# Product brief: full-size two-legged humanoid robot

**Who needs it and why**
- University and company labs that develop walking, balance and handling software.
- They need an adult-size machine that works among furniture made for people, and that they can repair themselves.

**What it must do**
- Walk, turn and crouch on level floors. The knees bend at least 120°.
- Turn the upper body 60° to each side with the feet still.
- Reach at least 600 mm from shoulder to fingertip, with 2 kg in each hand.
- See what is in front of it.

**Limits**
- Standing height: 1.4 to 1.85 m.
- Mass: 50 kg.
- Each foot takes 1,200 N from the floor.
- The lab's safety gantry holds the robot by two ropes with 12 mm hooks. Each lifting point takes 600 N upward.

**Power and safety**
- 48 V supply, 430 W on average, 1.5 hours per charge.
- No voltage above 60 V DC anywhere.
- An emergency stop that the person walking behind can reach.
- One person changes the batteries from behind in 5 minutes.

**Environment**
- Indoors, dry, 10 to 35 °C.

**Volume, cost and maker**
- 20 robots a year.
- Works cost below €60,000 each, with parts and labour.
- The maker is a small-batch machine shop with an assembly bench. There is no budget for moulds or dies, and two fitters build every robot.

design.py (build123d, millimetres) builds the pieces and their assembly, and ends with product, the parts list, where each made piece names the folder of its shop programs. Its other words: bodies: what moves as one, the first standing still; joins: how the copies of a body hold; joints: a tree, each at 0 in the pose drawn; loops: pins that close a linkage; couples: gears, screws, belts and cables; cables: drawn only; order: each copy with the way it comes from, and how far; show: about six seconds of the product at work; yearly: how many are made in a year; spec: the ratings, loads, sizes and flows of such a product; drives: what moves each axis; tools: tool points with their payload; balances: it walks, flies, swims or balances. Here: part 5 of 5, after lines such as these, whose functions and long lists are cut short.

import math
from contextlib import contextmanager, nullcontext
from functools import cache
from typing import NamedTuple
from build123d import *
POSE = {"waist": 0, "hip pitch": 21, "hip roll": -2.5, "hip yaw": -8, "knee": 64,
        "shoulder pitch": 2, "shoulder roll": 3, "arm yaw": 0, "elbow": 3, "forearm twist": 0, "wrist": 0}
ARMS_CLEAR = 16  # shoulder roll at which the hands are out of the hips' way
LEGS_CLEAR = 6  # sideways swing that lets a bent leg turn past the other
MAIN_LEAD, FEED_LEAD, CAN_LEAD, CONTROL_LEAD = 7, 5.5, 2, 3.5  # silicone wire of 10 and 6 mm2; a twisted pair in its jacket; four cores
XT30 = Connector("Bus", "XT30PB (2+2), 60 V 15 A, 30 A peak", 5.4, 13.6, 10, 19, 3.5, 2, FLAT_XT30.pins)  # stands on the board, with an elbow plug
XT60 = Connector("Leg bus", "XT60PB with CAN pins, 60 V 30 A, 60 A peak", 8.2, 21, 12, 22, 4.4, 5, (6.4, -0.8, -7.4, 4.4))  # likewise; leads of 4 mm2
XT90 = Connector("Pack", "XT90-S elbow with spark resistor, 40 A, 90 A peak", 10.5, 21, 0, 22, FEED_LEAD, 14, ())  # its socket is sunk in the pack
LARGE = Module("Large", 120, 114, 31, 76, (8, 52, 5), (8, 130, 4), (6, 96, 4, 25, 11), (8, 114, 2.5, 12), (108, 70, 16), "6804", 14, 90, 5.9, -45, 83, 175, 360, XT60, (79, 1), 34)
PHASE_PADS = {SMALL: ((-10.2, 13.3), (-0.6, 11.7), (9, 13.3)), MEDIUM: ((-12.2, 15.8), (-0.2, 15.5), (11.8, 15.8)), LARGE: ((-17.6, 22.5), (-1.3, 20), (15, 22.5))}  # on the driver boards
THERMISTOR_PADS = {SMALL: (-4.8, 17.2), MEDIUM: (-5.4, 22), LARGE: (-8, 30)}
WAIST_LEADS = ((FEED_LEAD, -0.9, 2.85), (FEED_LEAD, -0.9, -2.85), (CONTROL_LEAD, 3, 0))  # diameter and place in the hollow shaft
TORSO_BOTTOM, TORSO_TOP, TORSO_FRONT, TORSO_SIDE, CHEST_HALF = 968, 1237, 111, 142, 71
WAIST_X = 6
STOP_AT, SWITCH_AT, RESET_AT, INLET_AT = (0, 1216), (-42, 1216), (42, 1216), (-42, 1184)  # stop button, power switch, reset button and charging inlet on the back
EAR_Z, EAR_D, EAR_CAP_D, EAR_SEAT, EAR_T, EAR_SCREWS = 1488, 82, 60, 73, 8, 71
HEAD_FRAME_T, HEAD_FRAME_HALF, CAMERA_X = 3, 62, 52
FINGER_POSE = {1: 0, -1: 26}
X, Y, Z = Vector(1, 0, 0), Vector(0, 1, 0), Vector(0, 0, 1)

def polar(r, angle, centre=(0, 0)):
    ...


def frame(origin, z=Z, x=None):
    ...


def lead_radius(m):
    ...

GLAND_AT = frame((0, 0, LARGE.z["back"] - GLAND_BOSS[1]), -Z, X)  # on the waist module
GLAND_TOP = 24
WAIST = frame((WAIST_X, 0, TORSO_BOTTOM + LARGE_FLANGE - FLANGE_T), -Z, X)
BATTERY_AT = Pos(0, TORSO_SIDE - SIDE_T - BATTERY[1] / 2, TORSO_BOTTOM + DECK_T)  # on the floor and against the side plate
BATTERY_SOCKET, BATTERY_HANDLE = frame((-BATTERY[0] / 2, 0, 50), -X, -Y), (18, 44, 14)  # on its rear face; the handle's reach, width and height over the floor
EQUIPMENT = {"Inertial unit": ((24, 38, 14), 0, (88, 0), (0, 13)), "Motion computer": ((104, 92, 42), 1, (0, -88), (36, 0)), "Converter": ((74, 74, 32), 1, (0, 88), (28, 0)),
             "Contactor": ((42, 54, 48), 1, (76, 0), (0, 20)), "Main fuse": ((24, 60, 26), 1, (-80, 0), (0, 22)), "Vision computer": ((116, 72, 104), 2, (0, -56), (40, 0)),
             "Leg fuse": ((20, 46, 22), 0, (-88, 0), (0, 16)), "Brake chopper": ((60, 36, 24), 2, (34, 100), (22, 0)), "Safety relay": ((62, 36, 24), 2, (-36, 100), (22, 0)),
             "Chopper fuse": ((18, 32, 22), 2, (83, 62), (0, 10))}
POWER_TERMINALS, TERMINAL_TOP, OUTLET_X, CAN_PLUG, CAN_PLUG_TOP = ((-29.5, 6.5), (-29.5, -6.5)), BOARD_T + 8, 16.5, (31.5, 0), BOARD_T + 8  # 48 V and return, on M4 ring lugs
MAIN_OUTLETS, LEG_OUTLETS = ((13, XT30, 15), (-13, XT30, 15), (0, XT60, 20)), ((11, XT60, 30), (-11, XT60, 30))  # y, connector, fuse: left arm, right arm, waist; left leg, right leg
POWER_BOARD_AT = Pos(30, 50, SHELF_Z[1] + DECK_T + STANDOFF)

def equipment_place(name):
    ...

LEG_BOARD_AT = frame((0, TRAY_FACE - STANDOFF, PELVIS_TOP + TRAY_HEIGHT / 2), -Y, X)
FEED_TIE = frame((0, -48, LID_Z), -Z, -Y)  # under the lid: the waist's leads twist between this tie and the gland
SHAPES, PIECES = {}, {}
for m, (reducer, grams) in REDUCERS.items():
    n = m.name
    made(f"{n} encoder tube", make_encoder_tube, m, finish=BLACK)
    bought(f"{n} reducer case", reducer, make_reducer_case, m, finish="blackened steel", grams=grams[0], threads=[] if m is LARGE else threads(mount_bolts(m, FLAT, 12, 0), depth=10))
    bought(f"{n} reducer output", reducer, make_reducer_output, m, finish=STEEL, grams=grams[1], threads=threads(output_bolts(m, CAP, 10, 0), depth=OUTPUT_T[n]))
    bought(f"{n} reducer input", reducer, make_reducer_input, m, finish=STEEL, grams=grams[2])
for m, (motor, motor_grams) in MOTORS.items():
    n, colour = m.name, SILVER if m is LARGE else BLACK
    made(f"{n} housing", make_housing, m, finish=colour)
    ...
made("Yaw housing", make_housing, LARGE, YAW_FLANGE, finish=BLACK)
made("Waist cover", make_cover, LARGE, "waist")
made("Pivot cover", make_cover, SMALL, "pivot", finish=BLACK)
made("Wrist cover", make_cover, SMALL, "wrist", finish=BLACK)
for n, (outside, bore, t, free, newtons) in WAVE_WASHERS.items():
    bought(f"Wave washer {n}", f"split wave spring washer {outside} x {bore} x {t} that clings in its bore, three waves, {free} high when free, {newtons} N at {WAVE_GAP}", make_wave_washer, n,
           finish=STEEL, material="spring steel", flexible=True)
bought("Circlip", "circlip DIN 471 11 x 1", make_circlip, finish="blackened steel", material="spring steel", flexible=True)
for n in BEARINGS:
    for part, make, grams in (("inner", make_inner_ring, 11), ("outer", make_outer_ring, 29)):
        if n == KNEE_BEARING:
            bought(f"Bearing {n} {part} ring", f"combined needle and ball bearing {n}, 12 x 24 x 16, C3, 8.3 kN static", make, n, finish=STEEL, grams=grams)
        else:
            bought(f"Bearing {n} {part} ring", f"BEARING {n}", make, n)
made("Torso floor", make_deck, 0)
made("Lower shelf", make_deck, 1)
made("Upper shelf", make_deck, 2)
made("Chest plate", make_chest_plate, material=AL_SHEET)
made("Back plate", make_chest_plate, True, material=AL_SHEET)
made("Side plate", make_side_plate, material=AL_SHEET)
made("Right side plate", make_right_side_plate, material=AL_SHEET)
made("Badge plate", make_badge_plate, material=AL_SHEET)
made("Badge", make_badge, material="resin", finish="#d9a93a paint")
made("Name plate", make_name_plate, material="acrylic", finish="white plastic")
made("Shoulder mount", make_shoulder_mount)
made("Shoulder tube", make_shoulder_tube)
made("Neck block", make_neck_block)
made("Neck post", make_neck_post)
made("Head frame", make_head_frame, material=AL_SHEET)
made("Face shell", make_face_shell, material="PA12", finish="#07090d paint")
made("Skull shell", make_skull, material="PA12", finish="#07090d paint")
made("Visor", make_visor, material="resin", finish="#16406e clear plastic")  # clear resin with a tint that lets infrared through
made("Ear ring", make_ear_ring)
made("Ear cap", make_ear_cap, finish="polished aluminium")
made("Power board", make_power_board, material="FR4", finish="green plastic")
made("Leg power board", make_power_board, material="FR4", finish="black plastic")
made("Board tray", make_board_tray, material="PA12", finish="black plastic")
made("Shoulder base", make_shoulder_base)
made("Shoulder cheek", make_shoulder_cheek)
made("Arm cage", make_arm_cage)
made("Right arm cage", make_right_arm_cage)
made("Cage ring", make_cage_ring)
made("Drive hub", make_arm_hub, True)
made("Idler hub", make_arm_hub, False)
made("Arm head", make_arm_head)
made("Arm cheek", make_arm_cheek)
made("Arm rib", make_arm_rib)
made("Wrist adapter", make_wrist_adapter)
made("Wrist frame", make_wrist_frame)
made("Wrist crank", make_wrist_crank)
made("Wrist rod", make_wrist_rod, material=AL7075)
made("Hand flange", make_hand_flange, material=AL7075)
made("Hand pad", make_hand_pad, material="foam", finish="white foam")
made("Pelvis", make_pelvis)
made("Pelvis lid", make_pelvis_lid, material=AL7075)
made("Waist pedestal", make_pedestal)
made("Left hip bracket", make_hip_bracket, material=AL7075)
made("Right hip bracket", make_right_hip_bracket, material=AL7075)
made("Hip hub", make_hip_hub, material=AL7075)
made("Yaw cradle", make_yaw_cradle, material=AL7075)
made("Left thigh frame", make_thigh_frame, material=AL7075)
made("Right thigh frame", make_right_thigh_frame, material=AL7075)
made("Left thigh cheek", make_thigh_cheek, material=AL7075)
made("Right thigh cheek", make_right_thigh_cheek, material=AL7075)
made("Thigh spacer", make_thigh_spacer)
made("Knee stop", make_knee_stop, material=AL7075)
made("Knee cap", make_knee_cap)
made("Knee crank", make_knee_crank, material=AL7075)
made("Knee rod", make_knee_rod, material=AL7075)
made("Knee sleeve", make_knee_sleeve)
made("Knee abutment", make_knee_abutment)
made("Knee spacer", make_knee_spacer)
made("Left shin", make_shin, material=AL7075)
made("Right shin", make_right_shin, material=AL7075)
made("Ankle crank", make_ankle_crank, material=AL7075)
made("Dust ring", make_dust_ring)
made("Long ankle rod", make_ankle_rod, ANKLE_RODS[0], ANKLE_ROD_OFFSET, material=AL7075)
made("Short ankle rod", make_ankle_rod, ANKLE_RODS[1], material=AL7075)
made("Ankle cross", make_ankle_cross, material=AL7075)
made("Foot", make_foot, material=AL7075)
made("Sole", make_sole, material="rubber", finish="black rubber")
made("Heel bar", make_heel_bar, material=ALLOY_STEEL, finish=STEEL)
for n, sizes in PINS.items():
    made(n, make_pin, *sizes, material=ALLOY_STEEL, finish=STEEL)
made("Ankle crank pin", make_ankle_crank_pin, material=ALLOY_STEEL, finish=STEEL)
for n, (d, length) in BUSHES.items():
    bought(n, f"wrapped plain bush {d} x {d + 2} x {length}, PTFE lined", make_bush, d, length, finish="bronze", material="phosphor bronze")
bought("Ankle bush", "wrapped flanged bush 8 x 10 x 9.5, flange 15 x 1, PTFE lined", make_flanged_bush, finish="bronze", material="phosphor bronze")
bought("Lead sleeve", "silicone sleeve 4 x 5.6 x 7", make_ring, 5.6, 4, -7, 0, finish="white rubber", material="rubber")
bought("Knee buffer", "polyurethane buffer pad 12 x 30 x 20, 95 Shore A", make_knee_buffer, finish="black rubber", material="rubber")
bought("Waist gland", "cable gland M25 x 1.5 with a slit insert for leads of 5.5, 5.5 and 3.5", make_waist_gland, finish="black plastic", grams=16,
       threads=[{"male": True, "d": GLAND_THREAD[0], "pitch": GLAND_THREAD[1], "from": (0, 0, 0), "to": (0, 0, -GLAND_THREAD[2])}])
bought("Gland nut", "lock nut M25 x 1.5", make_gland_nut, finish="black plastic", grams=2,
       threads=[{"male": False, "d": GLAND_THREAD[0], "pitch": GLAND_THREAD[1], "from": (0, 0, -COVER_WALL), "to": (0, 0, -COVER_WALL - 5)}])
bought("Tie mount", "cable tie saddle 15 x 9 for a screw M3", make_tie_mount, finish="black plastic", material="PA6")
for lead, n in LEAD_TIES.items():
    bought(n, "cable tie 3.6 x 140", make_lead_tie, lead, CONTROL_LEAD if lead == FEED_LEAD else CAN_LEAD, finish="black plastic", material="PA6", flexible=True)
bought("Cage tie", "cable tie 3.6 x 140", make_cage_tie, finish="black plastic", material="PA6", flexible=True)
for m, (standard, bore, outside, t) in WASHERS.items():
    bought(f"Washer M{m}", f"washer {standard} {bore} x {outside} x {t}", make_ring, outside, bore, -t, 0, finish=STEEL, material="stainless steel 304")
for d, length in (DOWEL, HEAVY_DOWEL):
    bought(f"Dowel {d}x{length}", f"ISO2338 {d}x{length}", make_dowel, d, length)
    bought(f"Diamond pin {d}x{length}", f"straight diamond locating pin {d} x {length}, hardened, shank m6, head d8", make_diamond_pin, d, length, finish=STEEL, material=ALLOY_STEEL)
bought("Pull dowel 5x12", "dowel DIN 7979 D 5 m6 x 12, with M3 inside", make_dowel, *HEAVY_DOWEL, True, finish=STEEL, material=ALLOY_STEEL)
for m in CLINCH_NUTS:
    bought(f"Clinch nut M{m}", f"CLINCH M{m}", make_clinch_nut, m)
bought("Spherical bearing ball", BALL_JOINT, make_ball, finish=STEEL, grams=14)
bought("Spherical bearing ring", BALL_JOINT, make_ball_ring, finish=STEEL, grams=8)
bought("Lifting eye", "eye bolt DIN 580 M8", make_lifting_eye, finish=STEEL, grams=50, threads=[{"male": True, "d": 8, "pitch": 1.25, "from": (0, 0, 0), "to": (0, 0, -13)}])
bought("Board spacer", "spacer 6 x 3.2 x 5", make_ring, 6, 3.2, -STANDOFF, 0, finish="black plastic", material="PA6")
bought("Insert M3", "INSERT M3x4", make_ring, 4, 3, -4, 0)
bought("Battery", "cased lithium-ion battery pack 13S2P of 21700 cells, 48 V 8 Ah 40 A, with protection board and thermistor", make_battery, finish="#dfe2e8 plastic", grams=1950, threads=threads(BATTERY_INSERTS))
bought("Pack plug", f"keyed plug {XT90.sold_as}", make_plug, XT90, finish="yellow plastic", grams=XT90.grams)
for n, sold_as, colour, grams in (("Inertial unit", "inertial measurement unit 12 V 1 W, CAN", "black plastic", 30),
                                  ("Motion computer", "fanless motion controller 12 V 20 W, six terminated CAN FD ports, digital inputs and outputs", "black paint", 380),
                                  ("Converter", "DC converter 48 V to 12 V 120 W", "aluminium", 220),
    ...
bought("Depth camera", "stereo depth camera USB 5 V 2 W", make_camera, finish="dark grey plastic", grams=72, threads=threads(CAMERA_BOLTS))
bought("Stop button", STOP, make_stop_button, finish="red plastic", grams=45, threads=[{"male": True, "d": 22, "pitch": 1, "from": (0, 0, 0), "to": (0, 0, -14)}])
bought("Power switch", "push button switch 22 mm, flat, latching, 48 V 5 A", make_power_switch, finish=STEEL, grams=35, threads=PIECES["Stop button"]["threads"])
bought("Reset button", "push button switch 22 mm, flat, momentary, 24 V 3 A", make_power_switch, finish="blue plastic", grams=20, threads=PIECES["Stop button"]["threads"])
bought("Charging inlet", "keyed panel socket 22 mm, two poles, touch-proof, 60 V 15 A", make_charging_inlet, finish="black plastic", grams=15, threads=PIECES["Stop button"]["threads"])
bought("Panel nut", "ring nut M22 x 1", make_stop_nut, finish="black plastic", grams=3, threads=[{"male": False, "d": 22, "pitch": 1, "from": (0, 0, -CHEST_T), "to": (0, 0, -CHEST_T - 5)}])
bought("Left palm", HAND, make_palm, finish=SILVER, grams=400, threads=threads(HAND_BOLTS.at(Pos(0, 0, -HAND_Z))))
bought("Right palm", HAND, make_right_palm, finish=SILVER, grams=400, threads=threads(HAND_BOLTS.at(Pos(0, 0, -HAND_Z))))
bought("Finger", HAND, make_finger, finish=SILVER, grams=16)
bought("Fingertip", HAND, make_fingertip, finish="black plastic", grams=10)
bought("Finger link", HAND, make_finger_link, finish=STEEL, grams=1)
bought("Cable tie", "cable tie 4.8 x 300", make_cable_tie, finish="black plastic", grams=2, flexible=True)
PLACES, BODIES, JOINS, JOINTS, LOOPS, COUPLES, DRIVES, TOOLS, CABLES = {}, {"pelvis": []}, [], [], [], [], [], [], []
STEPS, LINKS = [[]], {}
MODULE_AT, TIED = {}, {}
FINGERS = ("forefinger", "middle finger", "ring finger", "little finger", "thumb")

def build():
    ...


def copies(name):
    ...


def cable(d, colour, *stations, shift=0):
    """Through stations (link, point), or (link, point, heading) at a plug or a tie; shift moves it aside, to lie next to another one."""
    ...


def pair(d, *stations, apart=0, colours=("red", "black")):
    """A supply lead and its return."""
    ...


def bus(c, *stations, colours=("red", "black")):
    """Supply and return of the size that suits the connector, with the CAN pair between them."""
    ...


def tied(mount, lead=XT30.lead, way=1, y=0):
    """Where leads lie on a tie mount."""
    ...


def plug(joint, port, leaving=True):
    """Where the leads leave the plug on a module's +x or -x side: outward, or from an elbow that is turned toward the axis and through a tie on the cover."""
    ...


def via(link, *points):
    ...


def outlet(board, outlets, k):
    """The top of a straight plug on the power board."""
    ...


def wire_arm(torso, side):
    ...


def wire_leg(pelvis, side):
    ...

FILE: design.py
def wire_torso(pelvis, torso):
    board, leg_board = torso * POWER_BOARD_AT, pelvis * LEG_BOARD_AT

    def terminal(name, x, y, leaving):
        return torso * equipment_place(name), (x, y, EQUIPMENT[name][0][2]), Z if leaving else -Z

    def lug(on, pole, way=X):
        return on, (*POWER_TERMINALS[pole], TERMINAL_TOP), way

    def port(name, y, z, leaving, face=1):
        size = EQUIPMENT[name][0]
        return torso * equipment_place(name), (face * size[0] / 2, y, z), X * (face if leaving else -face)

    def panel(at, y, leaving, depth=32):
        return torso, (depth - TORSO_FRONT, y - at[0], at[1]), X if leaving else -X

    def waist(k):
        """Down through the gland and the hollow shaft, and through the tie under the pelvis's lid."""
        _, x, y = WAIST_LEADS[k]
        aside, gland = (4.6, -1, -5.6)[k], (WAIST * GLAND_AT).position.Z
        return ([(torso, (WAIST_X + x, y, z), -Z) for z in (gland + GLAND_TOP, 1024)] + [(pelvis, (x, y, z), -Z) for z in (950, 916)]
                + [*via(pelvis, (-aside, y - 18, 895)), tied(pelvis * FEED_TIE, FEED_LEAD, y=aside)])

    for side in (1, -1):
        flank = torso._replace(side=side)
        elbow, block = flank * BATTERY_AT * BATTERY_SOCKET * Pos(0, XT90.wide / 2 - 0.2, 14) * frame((0, 0, 0), Y, X), flank * equipment_place("Main fuse") * Rot(0, 0, 90)
        pair(FEED_LEAD, (elbow, (0, 0, 0), Z), *via(flank, (-79, 84, 1072), (-80, 64, 1101)), (block, (EQUIPMENT["Main fuse"][0][1] / 2, 0, 16), -X))
    pair(2.5, panel(INLET_AT, 0, True, 24), *via(torso, (-68, 34, 1178), (-72, 12, 1160)), terminal("Main fuse", -4, 4, False))
    cable(MAIN_LEAD, "red", terminal("Main fuse", 0, 18, True), *via(torso, (-56, 18, 1153), (10, 16, 1140)), port("Contactor", 14, 36, False, -1))
    cable(FEED_LEAD, "red", port("Contactor", -14, 36, True, -1), *via(torso, (0, -8, 1146), (-36, 12, 1166), (-40, 44, 1180)), lug(board, 0))
    cable(FEED_LEAD, "black", port("Main fuse", -22, 18, True), *via(torso, (-40, -16, 1132), (-28, 6, 1168), (-24, 34, 1184)), lug(board, 1))
    cable(FEED_LEAD, "red", port("Contactor", -14, 24, True, -1), *via(torso, (26, -20, 1108), (-20, -24, 1062), (-72, -16, 1044)), terminal("Leg fuse", 0, -12, False))
    for pole, colour, start in ((0, "red", [terminal("Leg fuse", 0, 12, True), *via(torso, (-70, 12, 1064), (-20, 6, 1092))]), (1, "black", [port("Main fuse", -13, 10, True), *via(torso, (-22, -10, 1108))])):
        level = LEG_BOARD_AT.position.Z + POWER_TERMINALS[pole][1]
        tray = via(pelvis, (-8 + 6 * pole, -78 - 4 * pole, 903 - 2 * pole), (-18 + 2 * pole, -86 - 5 * pole, level - 7), (-62, -81, level), (-82, -102, level), (-62, -125, level))
        cable(FEED_LEAD, colour, *start, *waist(pole), *tray, lug(leg_board, pole))
    cable(FEED_LEAD, "red", lug(board, 0, Z), *via(torso, (20, 72, 1214), (64, 78, 1216)), terminal("Chopper fuse", 0, 9, False))
    cable(XT30.lead, "red", terminal("Chopper fuse", 0, -9, True), *via(torso, (78, 64, 1222), (58, 88, 1222)), terminal("Brake chopper", 18, -6, False))
    cable(XT30.lead, "black", lug(board, 1, Z), *via(torso, (10, 58, 1222), (28, 86, 1222)), terminal("Brake chopper", 0, -6, False))
    cable(CONTROL_LEAD, "grey", terminal("Brake chopper", -18, 8, True), *via(torso, (-1, 108, 1207)), terminal("Safety relay", 18, 8, False))
    bus(XT60, outlet(board, MAIN_OUTLETS, 2), *via(torso, (40, 30, 1218), (34, 8, 1190), (36, 6, 1120), (52, 4, 1086), (76, 0, 1060)), *plug("waist", 1, False))
    cable(3, "red", terminal("Main fuse", -4, 26, True), *via(torso, (-72, 48, 1160), (-58, 50, 1200)), panel(SWITCH_AT, 5, False))
    cable(3, "red", panel(SWITCH_AT, -5, True), *via(torso, (-52, 42, 1196), (-58, 62, 1150), (-56, 80, 1124)), port("Converter", 2, 14, False, -1))
    cable(3, "black", terminal("Main fuse", 6, 24, True), *via(torso, (-70, 44, 1142), (-58, 74, 1122)), port("Converter", -2, 14, False, -1))
    pair(3, port("Converter", -24, 14, True), *via(torso, (48, 42, 1122), (40, -10, 1116), (68, -44, 1122), (70, -62, 1122)), port("Motion computer", 20, 18, False))
    pair(3, port("Converter", 0, 14, True), *via(torso, (68, 70, 1128), (83, 35, 1164), (84, 0, 1190), (76, -40, 1190)), port("Vision computer", 0, 20, False))
    relay = [terminal("Safety relay", x, -8, False) for x in range(-22, 28, 10)]
    pair(2, port("Converter", -16, 22, True, -1), *via(torso, (-52, 64, 1144), (-54, 60, 1190), (-58, 76, 1210)), relay[0])
    cable(CONTROL_LEAD, "grey", panel(STOP_AT, 0, True), *via(torso, (-58, 18, 1222), (-48, 72, 1220)), relay[1])
    cable(CONTROL_LEAD, "grey", panel(RESET_AT, 0, True), *via(torso, (-66, -28, 1226), (-56, 10, 1236), (-38, 72, 1224)), relay[2])
    cable(CONTROL_LEAD, "grey", port("Contactor", 0, 14, True, -1), *via(torso, (10, 12, 1124), (-22, 52, 1152), (-28, 62, 1194), (-28, 77, 1210)), relay[3])
    cable(CONTROL_LEAD, "grey", port("Motion computer", 36, 34, True, -1), *via(torso, (-67, -38, 1144), (-50, 0, 1168), (-22, 50, 1206), (-18, 78, 1214)), relay[4])
    cable(4, "black", port("Motion computer", 34, 26, True), *via(torso, (70, -52, 1146), (70, -44, 1180), (76, 0, 1212), (66, 38, 1206)), (board, (*CAN_PLUG, CAN_PLUG_TOP), -Z))
    cable(CONTROL_LEAD, "black", port("Motion computer", 35, 12, True), *via(torso, (70, -53, 1102), (62, -42, 1084), (26, -12, 1090)), *waist(2),
          *via(pelvis, (8, -66, 898), (18, -77, 906), (26, -78, 924), (44, -78, 935), (64, -76, 935), (92, -102, 935), (70, -146, 935), (42, -148, 935)), (leg_board, (*CAN_PLUG, CAN_PLUG_TOP), -Z))
    cable(3, "black", port("Motion computer", 28, 10, True), *via(torso, (72, -60, 1100), (86, -30, 1030)), terminal("Inertial unit", 0, -8, False))
    cable(4, "blue", port("Motion computer", 24, 24, True, -1), *via(torso, (-72, -60, 1140), (-76, -56, 1172)), port("Vision computer", 0, 24, False, -1))
    cable(4, "black", terminal("Vision computer", 0, 20, True), *via(torso, (0, -16, 1296), (0, 0, 1336), (0, 0, 1424), (22, 0, 1460), (36, 0, 1484)), (torso, (CAMERA_X, 0, EAR_Z), X))


def wire_motor(m, link):
    """Three phase leads and the thermistor's pair, from the winding through the end shield to the driver board."""
    z, r = m.z, lead_radius(m)
    for k, (colour, (x, y)) in enumerate(zip(("yellow", "green", "blue", "white"), (*PHASE_PADS[m], THERMISTOR_PADS[m]))):
        a, b = polar(r, (120, 66, 56, 110)[k]) if m is LARGE else ((1.25 * (k - 1), r) if k < 3 else (0, r + 1.25))
        way = ((a, b, z["pilot"] + 1), (a, b, z["board"] + 3), ((a + x) / 2, (b + y) / 2, z["board"] + 1.4), (x, y, z["board"]))
        points = [(u, -v * link.side, w) for u, v, w in way]
        cable(1 if k == 3 else 2.2 if m is LARGE else 1.2, colour, (link, points[0], -Z), (link, points[1], -Z), (link, points[2]), (link, points[3]))


def wire(pelvis, torso):
    wire_torso(pelvis, torso)
    for side in (1, -1):
        wire_arm(torso, side)
        wire_leg(pelvis, side)
    for m, link, _ in MODULE_AT.values():
        wire_motor(m, link)


build()

if __name__ == "__main__":
    assembly = Compound(children=[
        *copies("Small encoder tube"),  # Small encoder tube
        *copies("Small reducer case"),  # Small reducer case
        *copies("Small reducer output"),  # Small reducer output
        *copies("Small reducer input"),  # Small reducer input
        *copies("Ankle encoder tube"),  # Ankle encoder tube
        *copies("Ankle reducer case"),  # Ankle reducer case
        *copies("Ankle reducer output"),  # Ankle reducer output
        *copies("Ankle reducer input"),  # Ankle reducer input
        *copies("Medium encoder tube"),  # Medium encoder tube
        *copies("Medium reducer case"),  # Medium reducer case
        *copies("Medium reducer output"),  # Medium reducer output
        *copies("Medium reducer input"),  # Medium reducer input
        *copies("Large encoder tube"),  # Large encoder tube
        *copies("Large reducer case"),  # Large reducer case
        *copies("Large reducer output"),  # Large reducer output
        *copies("Large reducer input"),  # Large reducer input
        *copies("Small housing"),  # Small housing
        *copies("Small end shield"),  # Small end shield
        *copies("Small cover"),  # Small cover
        *copies("Small rotor shaft"),  # Small rotor shaft
        *copies("Small driver board"),  # Small driver board
        *copies("Small stator"),  # Small stator
        *copies("Small magnet rotor"),  # Small magnet rotor
        *copies("Small motor encoder ring"),  # Small motor encoder ring
        *copies("Small output encoder ring"),  # Small output encoder ring
        *copies("Small output encoder head"),  # Small output encoder head
        *copies("Small O-ring"),  # Small O-ring
        *copies("Flat bus connector"),  # Flat bus connector
        *copies("Flat bus plug"),  # Flat bus plug
        *copies("Flat bus terminator"),  # Flat bus terminator
        *copies("Medium housing"),  # Medium housing
        *copies("Medium end shield"),  # Medium end shield
        *copies("Medium cover"),  # Medium cover
        *copies("Medium rotor shaft"),  # Medium rotor shaft
        *copies("Medium driver board"),  # Medium driver board
        *copies("Medium stator"),  # Medium stator
        *copies("Medium magnet rotor"),  # Medium magnet rotor
        *copies("Medium motor encoder ring"),  # Medium motor encoder ring
        *copies("Medium output encoder ring"),  # Medium output encoder ring
        *copies("Medium output encoder head"),  # Medium output encoder head
        *copies("Medium O-ring"),  # Medium O-ring
        *copies("Bus connector"),  # Bus connector
        *copies("Bus plug"),  # Bus plug
        *copies("Large housing"),  # Large housing
        *copies("Large end shield"),  # Large end shield
        *copies("Large cover"),  # Large cover
        *copies("Large rotor shaft"),  # Large rotor shaft
        *copies("Large driver board"),  # Large driver board
        *copies("Large stator"),  # Large stator
        *copies("Large magnet rotor"),  # Large magnet rotor
        *copies("Large motor encoder ring"),  # Large motor encoder ring
        *copies("Large output encoder ring"),  # Large output encoder ring
        *copies("Large output encoder head"),  # Large output encoder head
        *copies("Large O-ring"),  # Large O-ring
        *copies("Leg bus connector"),  # Leg bus connector
        *copies("Leg bus plug"),  # Leg bus plug
        *copies("Leg bus terminator"),  # Leg bus terminator
        *copies("Yaw housing"),  # Yaw housing
        *copies("Waist cover"),  # Waist cover
        *copies("Pivot cover"),  # Pivot cover
        *copies("Wrist cover"),  # Wrist cover
        *copies("Wave washer 6801"),  # Wave washer 6801
        *copies("Wave washer 6804"),  # Wave washer 6804
        *copies("Circlip"),  # Circlip
        *copies("Bearing 6801 inner ring"),  # Bearing 6801 inner ring
        *copies("Bearing 6801 outer ring"),  # Bearing 6801 outer ring
        *copies("Bearing 6802 inner ring"),  # Bearing 6802 inner ring
        *copies("Bearing 6802 outer ring"),  # Bearing 6802 outer ring
        *copies("Bearing 6804 inner ring"),  # Bearing 6804 inner ring
        *copies("Bearing 6804 outer ring"),  # Bearing 6804 outer ring
        *copies("Bearing 6004 inner ring"),  # Bearing 6004 inner ring
        *copies("Bearing 6004 outer ring"),  # Bearing 6004 outer ring
        *copies("Bearing NKIA5901 inner ring"),  # Bearing NKIA5901 inner ring
        *copies("Bearing NKIA5901 outer ring"),  # Bearing NKIA5901 outer ring
        *copies("Torso floor"),  # Torso floor
        *copies("Lower shelf"),  # Lower shelf
        *copies("Upper shelf"),  # Upper shelf
        *copies("Chest plate"),  # Chest plate
        *copies("Back plate"),  # Back plate
        *copies("Side plate"),  # Side plate
        *copies("Right side plate"),  # Right side plate
        *copies("Badge plate"),  # Badge plate
        *copies("Badge"),  # Badge
        *copies("Name plate"),  # Name plate
        *copies("Shoulder mount"),  # Shoulder mount
        *copies("Shoulder tube"),  # Shoulder tube
        *copies("Neck block"),  # Neck block
        *copies("Neck post"),  # Neck post
        *copies("Head frame"),  # Head frame
        *copies("Face shell"),  # Face shell
        *copies("Skull shell"),  # Skull shell
        *copies("Visor"),  # Visor
        *copies("Ear ring"),  # Ear ring
        *copies("Ear cap"),  # Ear cap
        *copies("Power board"),  # Power board
        *copies("Leg power board"),  # Leg power board
        *copies("Board tray"),  # Board tray
        *copies("Shoulder base"),  # Shoulder base
        *copies("Shoulder cheek"),  # Shoulder cheek
        *copies("Arm cage"),  # Arm cage
        *copies("Right arm cage"),  # Right arm cage
        *copies("Cage ring"),  # Cage ring
        *copies("Drive hub"),  # Drive hub
        *copies("Idler hub"),  # Idler hub
        *copies("Arm head"),  # Arm head
        *copies("Arm cheek"),  # Arm cheek
        *copies("Arm rib"),  # Arm rib
        *copies("Wrist adapter"),  # Wrist adapter
        *copies("Wrist frame"),  # Wrist frame
        *copies("Wrist crank"),  # Wrist crank
        *copies("Wrist rod"),  # Wrist rod
        *copies("Hand flange"),  # Hand flange
        *copies("Hand pad"),  # Hand pad
        *copies("Pelvis"),  # Pelvis
        *copies("Pelvis lid"),  # Pelvis lid
        *copies("Waist pedestal"),  # Waist pedestal
        *copies("Left hip bracket"),  # Left hip bracket
        *copies("Right hip bracket"),  # Right hip bracket
        *copies("Hip hub"),  # Hip hub
        *copies("Yaw cradle"),  # Yaw cradle
        *copies("Left thigh frame"),  # Left thigh frame
        *copies("Right thigh frame"),  # Right thigh frame
        *copies("Left thigh cheek"),  # Left thigh cheek
        *copies("Right thigh cheek"),  # Right thigh cheek
        *copies("Thigh spacer"),  # Thigh spacer
        *copies("Knee stop"),  # Knee stop
        *copies("Knee cap"),  # Knee cap
        *copies("Knee crank"),  # Knee crank
        *copies("Knee rod"),  # Knee rod
        *copies("Knee sleeve"),  # Knee sleeve
        *copies("Knee abutment"),  # Knee abutment
        *copies("Knee spacer"),  # Knee spacer
        *copies("Left shin"),  # Left shin
        *copies("Right shin"),  # Right shin
        *copies("Ankle crank"),  # Ankle crank
        *copies("Dust ring"),  # Dust ring
        *copies("Long ankle rod"),  # Long ankle rod
        *copies("Short ankle rod"),  # Short ankle rod
        *copies("Ankle cross"),  # Ankle cross
        *copies("Foot"),  # Foot
        *copies("Sole"),  # Sole
        *copies("Heel bar"),  # Heel bar
        *copies("Knee pin"),  # Knee pin
        *copies("Knee crank pin"),  # Knee crank pin
        *copies("Knee lever pin"),  # Knee lever pin
        *copies("Ankle pin"),  # Ankle pin
        *copies("Wrist pin"),  # Wrist pin
        *copies("Wrist crank pin"),  # Wrist crank pin
        *copies("Wrist lever pin"),  # Wrist lever pin
        *copies("Ankle crank pin"),  # Ankle crank pin
        *copies("Knee bush"),  # Knee bush
        *copies("Wrist bush"),  # Wrist bush
        *copies("Wrist rod bush"),  # Wrist rod bush
        *copies("Ankle bush"),  # Ankle bush
        *copies("Lead sleeve"),  # Lead sleeve
        *copies("Knee buffer"),  # Knee buffer
        *copies("Waist gland"),  # Waist gland
        *copies("Gland nut"),  # Gland nut
        *copies("Tie mount"),  # Tie mount
        *copies("Lead tie"),  # Lead tie
        *copies("Leg lead tie"),  # Leg lead tie
        *copies("Feed tie"),  # Feed tie
        *copies("Cage tie"),  # Cage tie
        *copies("Washer M4"),  # Washer M4
        *copies("Washer M5"),  # Washer M5
        *copies("Washer M6"),  # Washer M6
        *copies("Dowel 4x8"),  # Dowel 4x8
        *copies("Dowel 5x12"),  # Dowel 5x12
        *copies("Diamond pin 4x8"),  # Diamond pin 4x8
        *copies("Diamond pin 5x12"),  # Diamond pin 5x12
        *copies("Pull dowel 5x12"),  # Pull dowel 5x12
        *copies("Clinch nut M3"),  # Clinch nut M3
        *copies("Clinch nut M4"),  # Clinch nut M4
        *copies("Spherical bearing ball"),  # Spherical bearing ball
        *copies("Spherical bearing ring"),  # Spherical bearing ring
        *copies("Lifting eye"),  # Lifting eye
        *copies("Board spacer"),  # Board spacer
        *copies("Insert M3"),  # Insert M3
        *copies("Battery"),  # Battery
        *copies("Pack plug"),  # Pack plug
        *copies("Inertial unit"),  # Inertial unit
        *copies("Motion computer"),  # Motion computer
        *copies("Converter"),  # Converter
        *copies("Contactor"),  # Contactor
        *copies("Main fuse"),  # Main fuse
        *copies("Leg fuse"),  # Leg fuse
        *copies("Brake chopper"),  # Brake chopper
        *copies("Chopper fuse"),  # Chopper fuse
        *copies("Safety relay"),  # Safety relay
        *copies("Vision computer"),  # Vision computer
        *copies("Depth camera"),  # Depth camera
        *copies("Stop button"),  # Stop button
        *copies("Power switch"),  # Power switch
        *copies("Reset button"),  # Reset button
        *copies("Charging inlet"),  # Charging inlet
        *copies("Panel nut"),  # Panel nut
        *copies("Left palm"),  # Left palm
        *copies("Right palm"),  # Right palm
        *copies("Finger"),  # Finger
        *copies("Fingertip"),  # Fingertip
        *copies("Finger link"),  # Finger link
        *copies("Cable tie"),  # Cable tie
        *copies("Cap screw M4x25"),  # Cap screw M4x25
        *copies("Cap screw M2x5"),  # Cap screw M2x5
        *copies("Cap screw M2.5x12"),  # Cap screw M2.5x12
        *copies("Countersunk screw M4x12"),  # Countersunk screw M4x12
        *copies("Countersunk screw M4x14"),  # Countersunk screw M4x14
        *copies("Countersunk screw M3x10"),  # Countersunk screw M3x10
        *copies("Countersunk screw M4x8"),  # Countersunk screw M4x8
        *copies("Cap screw M3x12"),  # Cap screw M3x12
        *copies("Cap screw M3x25"),  # Cap screw M3x25
        *copies("Cap screw M2.5x16"),  # Cap screw M2.5x16
        *copies("Countersunk screw M3x6"),  # Countersunk screw M3x6
        *copies("Button screw M4x12"),  # Button screw M4x12
        *copies("Cap screw M5x35"),  # Cap screw M5x35
        *copies("Countersunk screw M4x10"),  # Countersunk screw M4x10
        *copies("Cap screw M3x6"),  # Cap screw M3x6
        *copies("Cap screw M4x10"),  # Cap screw M4x10
        *copies("Cap screw M3x20"),  # Cap screw M3x20
        *copies("Countersunk screw M3x8"),  # Countersunk screw M3x8
        *copies("Cap screw M3x10"),  # Cap screw M3x10
        *copies("Cap screw M3x8"),  # Cap screw M3x8
        *copies("Cap screw M5x55"),  # Cap screw M5x55
        *copies("Cap screw M4x12"),  # Cap screw M4x12
        *copies("Cap screw M5x16"),  # Cap screw M5x16
        *copies("Countersunk screw M5x18"),  # Countersunk screw M5x18
        *copies("Countersunk screw M5x16"),  # Countersunk screw M5x16
        *copies("Button screw M6x8"),  # Button screw M6x8
        *copies("Countersunk screw M3x20"),  # Countersunk screw M3x20
        *copies("Cap screw M2.5x30"),  # Cap screw M2.5x30
        *copies("Countersunk screw M3x12"),  # Countersunk screw M3x12
        *copies("Button screw M6x10"),  # Button screw M6x10
        *copies("Button screw M5x6"),  # Button screw M5x6
        *copies("Button screw M5x8"),  # Button screw M5x8
        *copies("Cap screw M4x16"),  # Cap screw M4x16
        *copies("Cap screw M2.5x20"),  # Cap screw M2.5x20
        *copies("Button screw M3x8"),  # Button screw M3x8
        *copies("Cap screw M3x16"),  # Cap screw M3x16
        *copies("Button screw M4x6"),  # Button screw M4x6
    ])


def pose(side, **angles):
    """Moves of one side's axes, to angles counted from upright."""
    names = {joint.replace("_", " "): angle for joint, angle in angles.items()}
    return {f"{side} {name}": angle - POSE.get(name, 0) for name, angle in names.items()}


def legs(side, hip, knee, ankle, roll=0, yaw=0, tilt=0):
    return {f"{side} hip pitch": hip, f"{side} knee": knee, f"{side} ankle pitch": ankle, f"{side} hip roll": roll, f"{side} hip yaw": yaw, f"{side} ankle roll": tilt}


def grip(side, angle):
    return {f"{side} {name}": angle / 3 if name == "thumb" else angle - FINGER_POSE[1 if side == "left" else -1] for name in FINGERS}


def arms(left, right):
    """The swing of walking."""
    return pose("left", shoulder_pitch=left, shoulder_roll=ARMS_CLEAR, elbow=35) | pose("right", shoulder_pitch=right, shoulder_roll=ARMS_CLEAR, elbow=35)


CARRY = {k: v for side in ("left", "right") for k, v in pose(side, shoulder_pitch=35, shoulder_roll=ARMS_CLEAR, arm_yaw=-12, elbow=65, forearm_twist=20, wrist=10).items()}
SHOW = [
    {"move": arms(0, 0), "seconds": 0.5},
    {"move": legs("left", 32, 22, -14, LEGS_CLEAR, -10, -5) | arms(-25, 30) | {"waist": 10}, "seconds": 0.8},
    {"move": legs("left", 0, 0, 0) | legs("right", 32, 22, -14, LEGS_CLEAR, -10, -5) | arms(30, -25) | {"waist": -10}, "seconds": 0.9},
    {"move": legs("right", 0, 0, 0) | pose("right", shoulder_pitch=65, shoulder_roll=40, arm_yaw=-25, elbow=95, forearm_twist=60, wrist=25) | grip("right", 0) | {"waist": -25}, "seconds": 1.1},
    {"move": pose("right", arm_yaw=25, wrist=-25), "seconds": 0.6},
    {"move": CARRY | {"waist": 0}, "seconds": 1.2},
    {"move": CARRY | grip("left", 48) | grip("right", 48) | {"waist": 25}, "seconds": 0.9}]

product = {
    "name": "Full-size biped humanoid robot",
    "yearly": 20,
    "pieces": PIECES,
    "bodies": BODIES,
    "joins": JOINS,
    "joints": JOINTS,
    "loops": LOOPS,
    "couples": COUPLES,
    "drives": DRIVES,
    "tools": TOOLS,

    # Rails: 48 V, 80 A from two packs, each behind its own 40 A fuse; they are charged together through the inlet and its 10 A fuse.
    #   The packs' two plugs, in the open bays at the back, are the service disconnect: with both pulled, nothing in the robot is live.
    #   12 V, 10 A from the converter, fed ahead of the contactor through the 5 A fuse and the power switch. Of the packs' 750 Wh, 645 are used in 1.5 hours at 430 W.
    # 48 V drives: 10 mm2 to the contactor. From there 6 mm2 to the power board, with 15 A for each arm and 20 A for the waist, and through the 60 A leg fuse
    #   and the hollow waist shaft to the leg power board, with 30 A for each leg. Those leads have ring lugs and are drawn through the shaft one by one.
    #   All fuses are for 58 V and break 1 kA; the packs can drive 600 A into a short.
    # A large module takes 13 A at its rated point and 27 A at its 175 N m. Over any second the controller keeps each branch within its fuse, and the shin within 15 A.
    # Each module's driver board feeds its own motor by three leads and reads its thermistor, the rotor's magnet ring and the inductive encoder of the output.
    #   The bus goes in at one connector and on from the other.
    #   Arm: shoulder pitch, arm yaw, shoulder roll, forearm twist, elbow, wrist, hand. Leg: hip pitch, roll, yaw, knee, inner and outer ankle crank.
    #   Each loop that crosses a joint is tied on both sides of it, so that no plug or solder pin takes its pull; the waist's leads twist between the gland and a tie.
    # CAN: each arm, each leg, the waist and the inertial unit is a line of its own without stubs, ended in the controller and in the hand or a terminator.
    # 12 V: both computers and the safety relay. The camera hangs on USB.
    # Stop: both contacts of the button go to the safety relay. It tells the motion computer at once and drops the contactor half a second later.
    #   Only the reset button closes it again, and only if the mirror contact shows it open and the computer consents.
    # Braking current goes back to the packs; above 57 V the chopper, on the drives' side of the contactor, burns it: 28 A, 500 J.
    #   It has its own slow 10 A fuse, fed by 6 mm2, which bears a stop's 200 J (100 A2s) and opens on the 24 to 27 A of a switch that has failed closed.
    #   Its thermal fuse lies in series with the resistor, and its fault contact in the safety relay's stop circuit, which drops the contactor.
    # There are no holding brakes. At a stop each driver shorts its motor's phases, so the knees sink slowly onto their buffers; it is tried on safety ropes.
    # The only fan is inside the vision computer.
    "cables": CABLES,
    "order": STEPS[0],
    "balances": True,
    "spec": {"grams": 50000, "volts": 48, "watts": 430, "run_hours": 1.5,
             "loads": [{"on": "Lifting eye-1", "newtons": 600, "way": [0, 0, 1]}, {"on": "Sole-1", "newtons": 1200, "way": [0, 0, 1]}]},
    "show": SHOW,
}
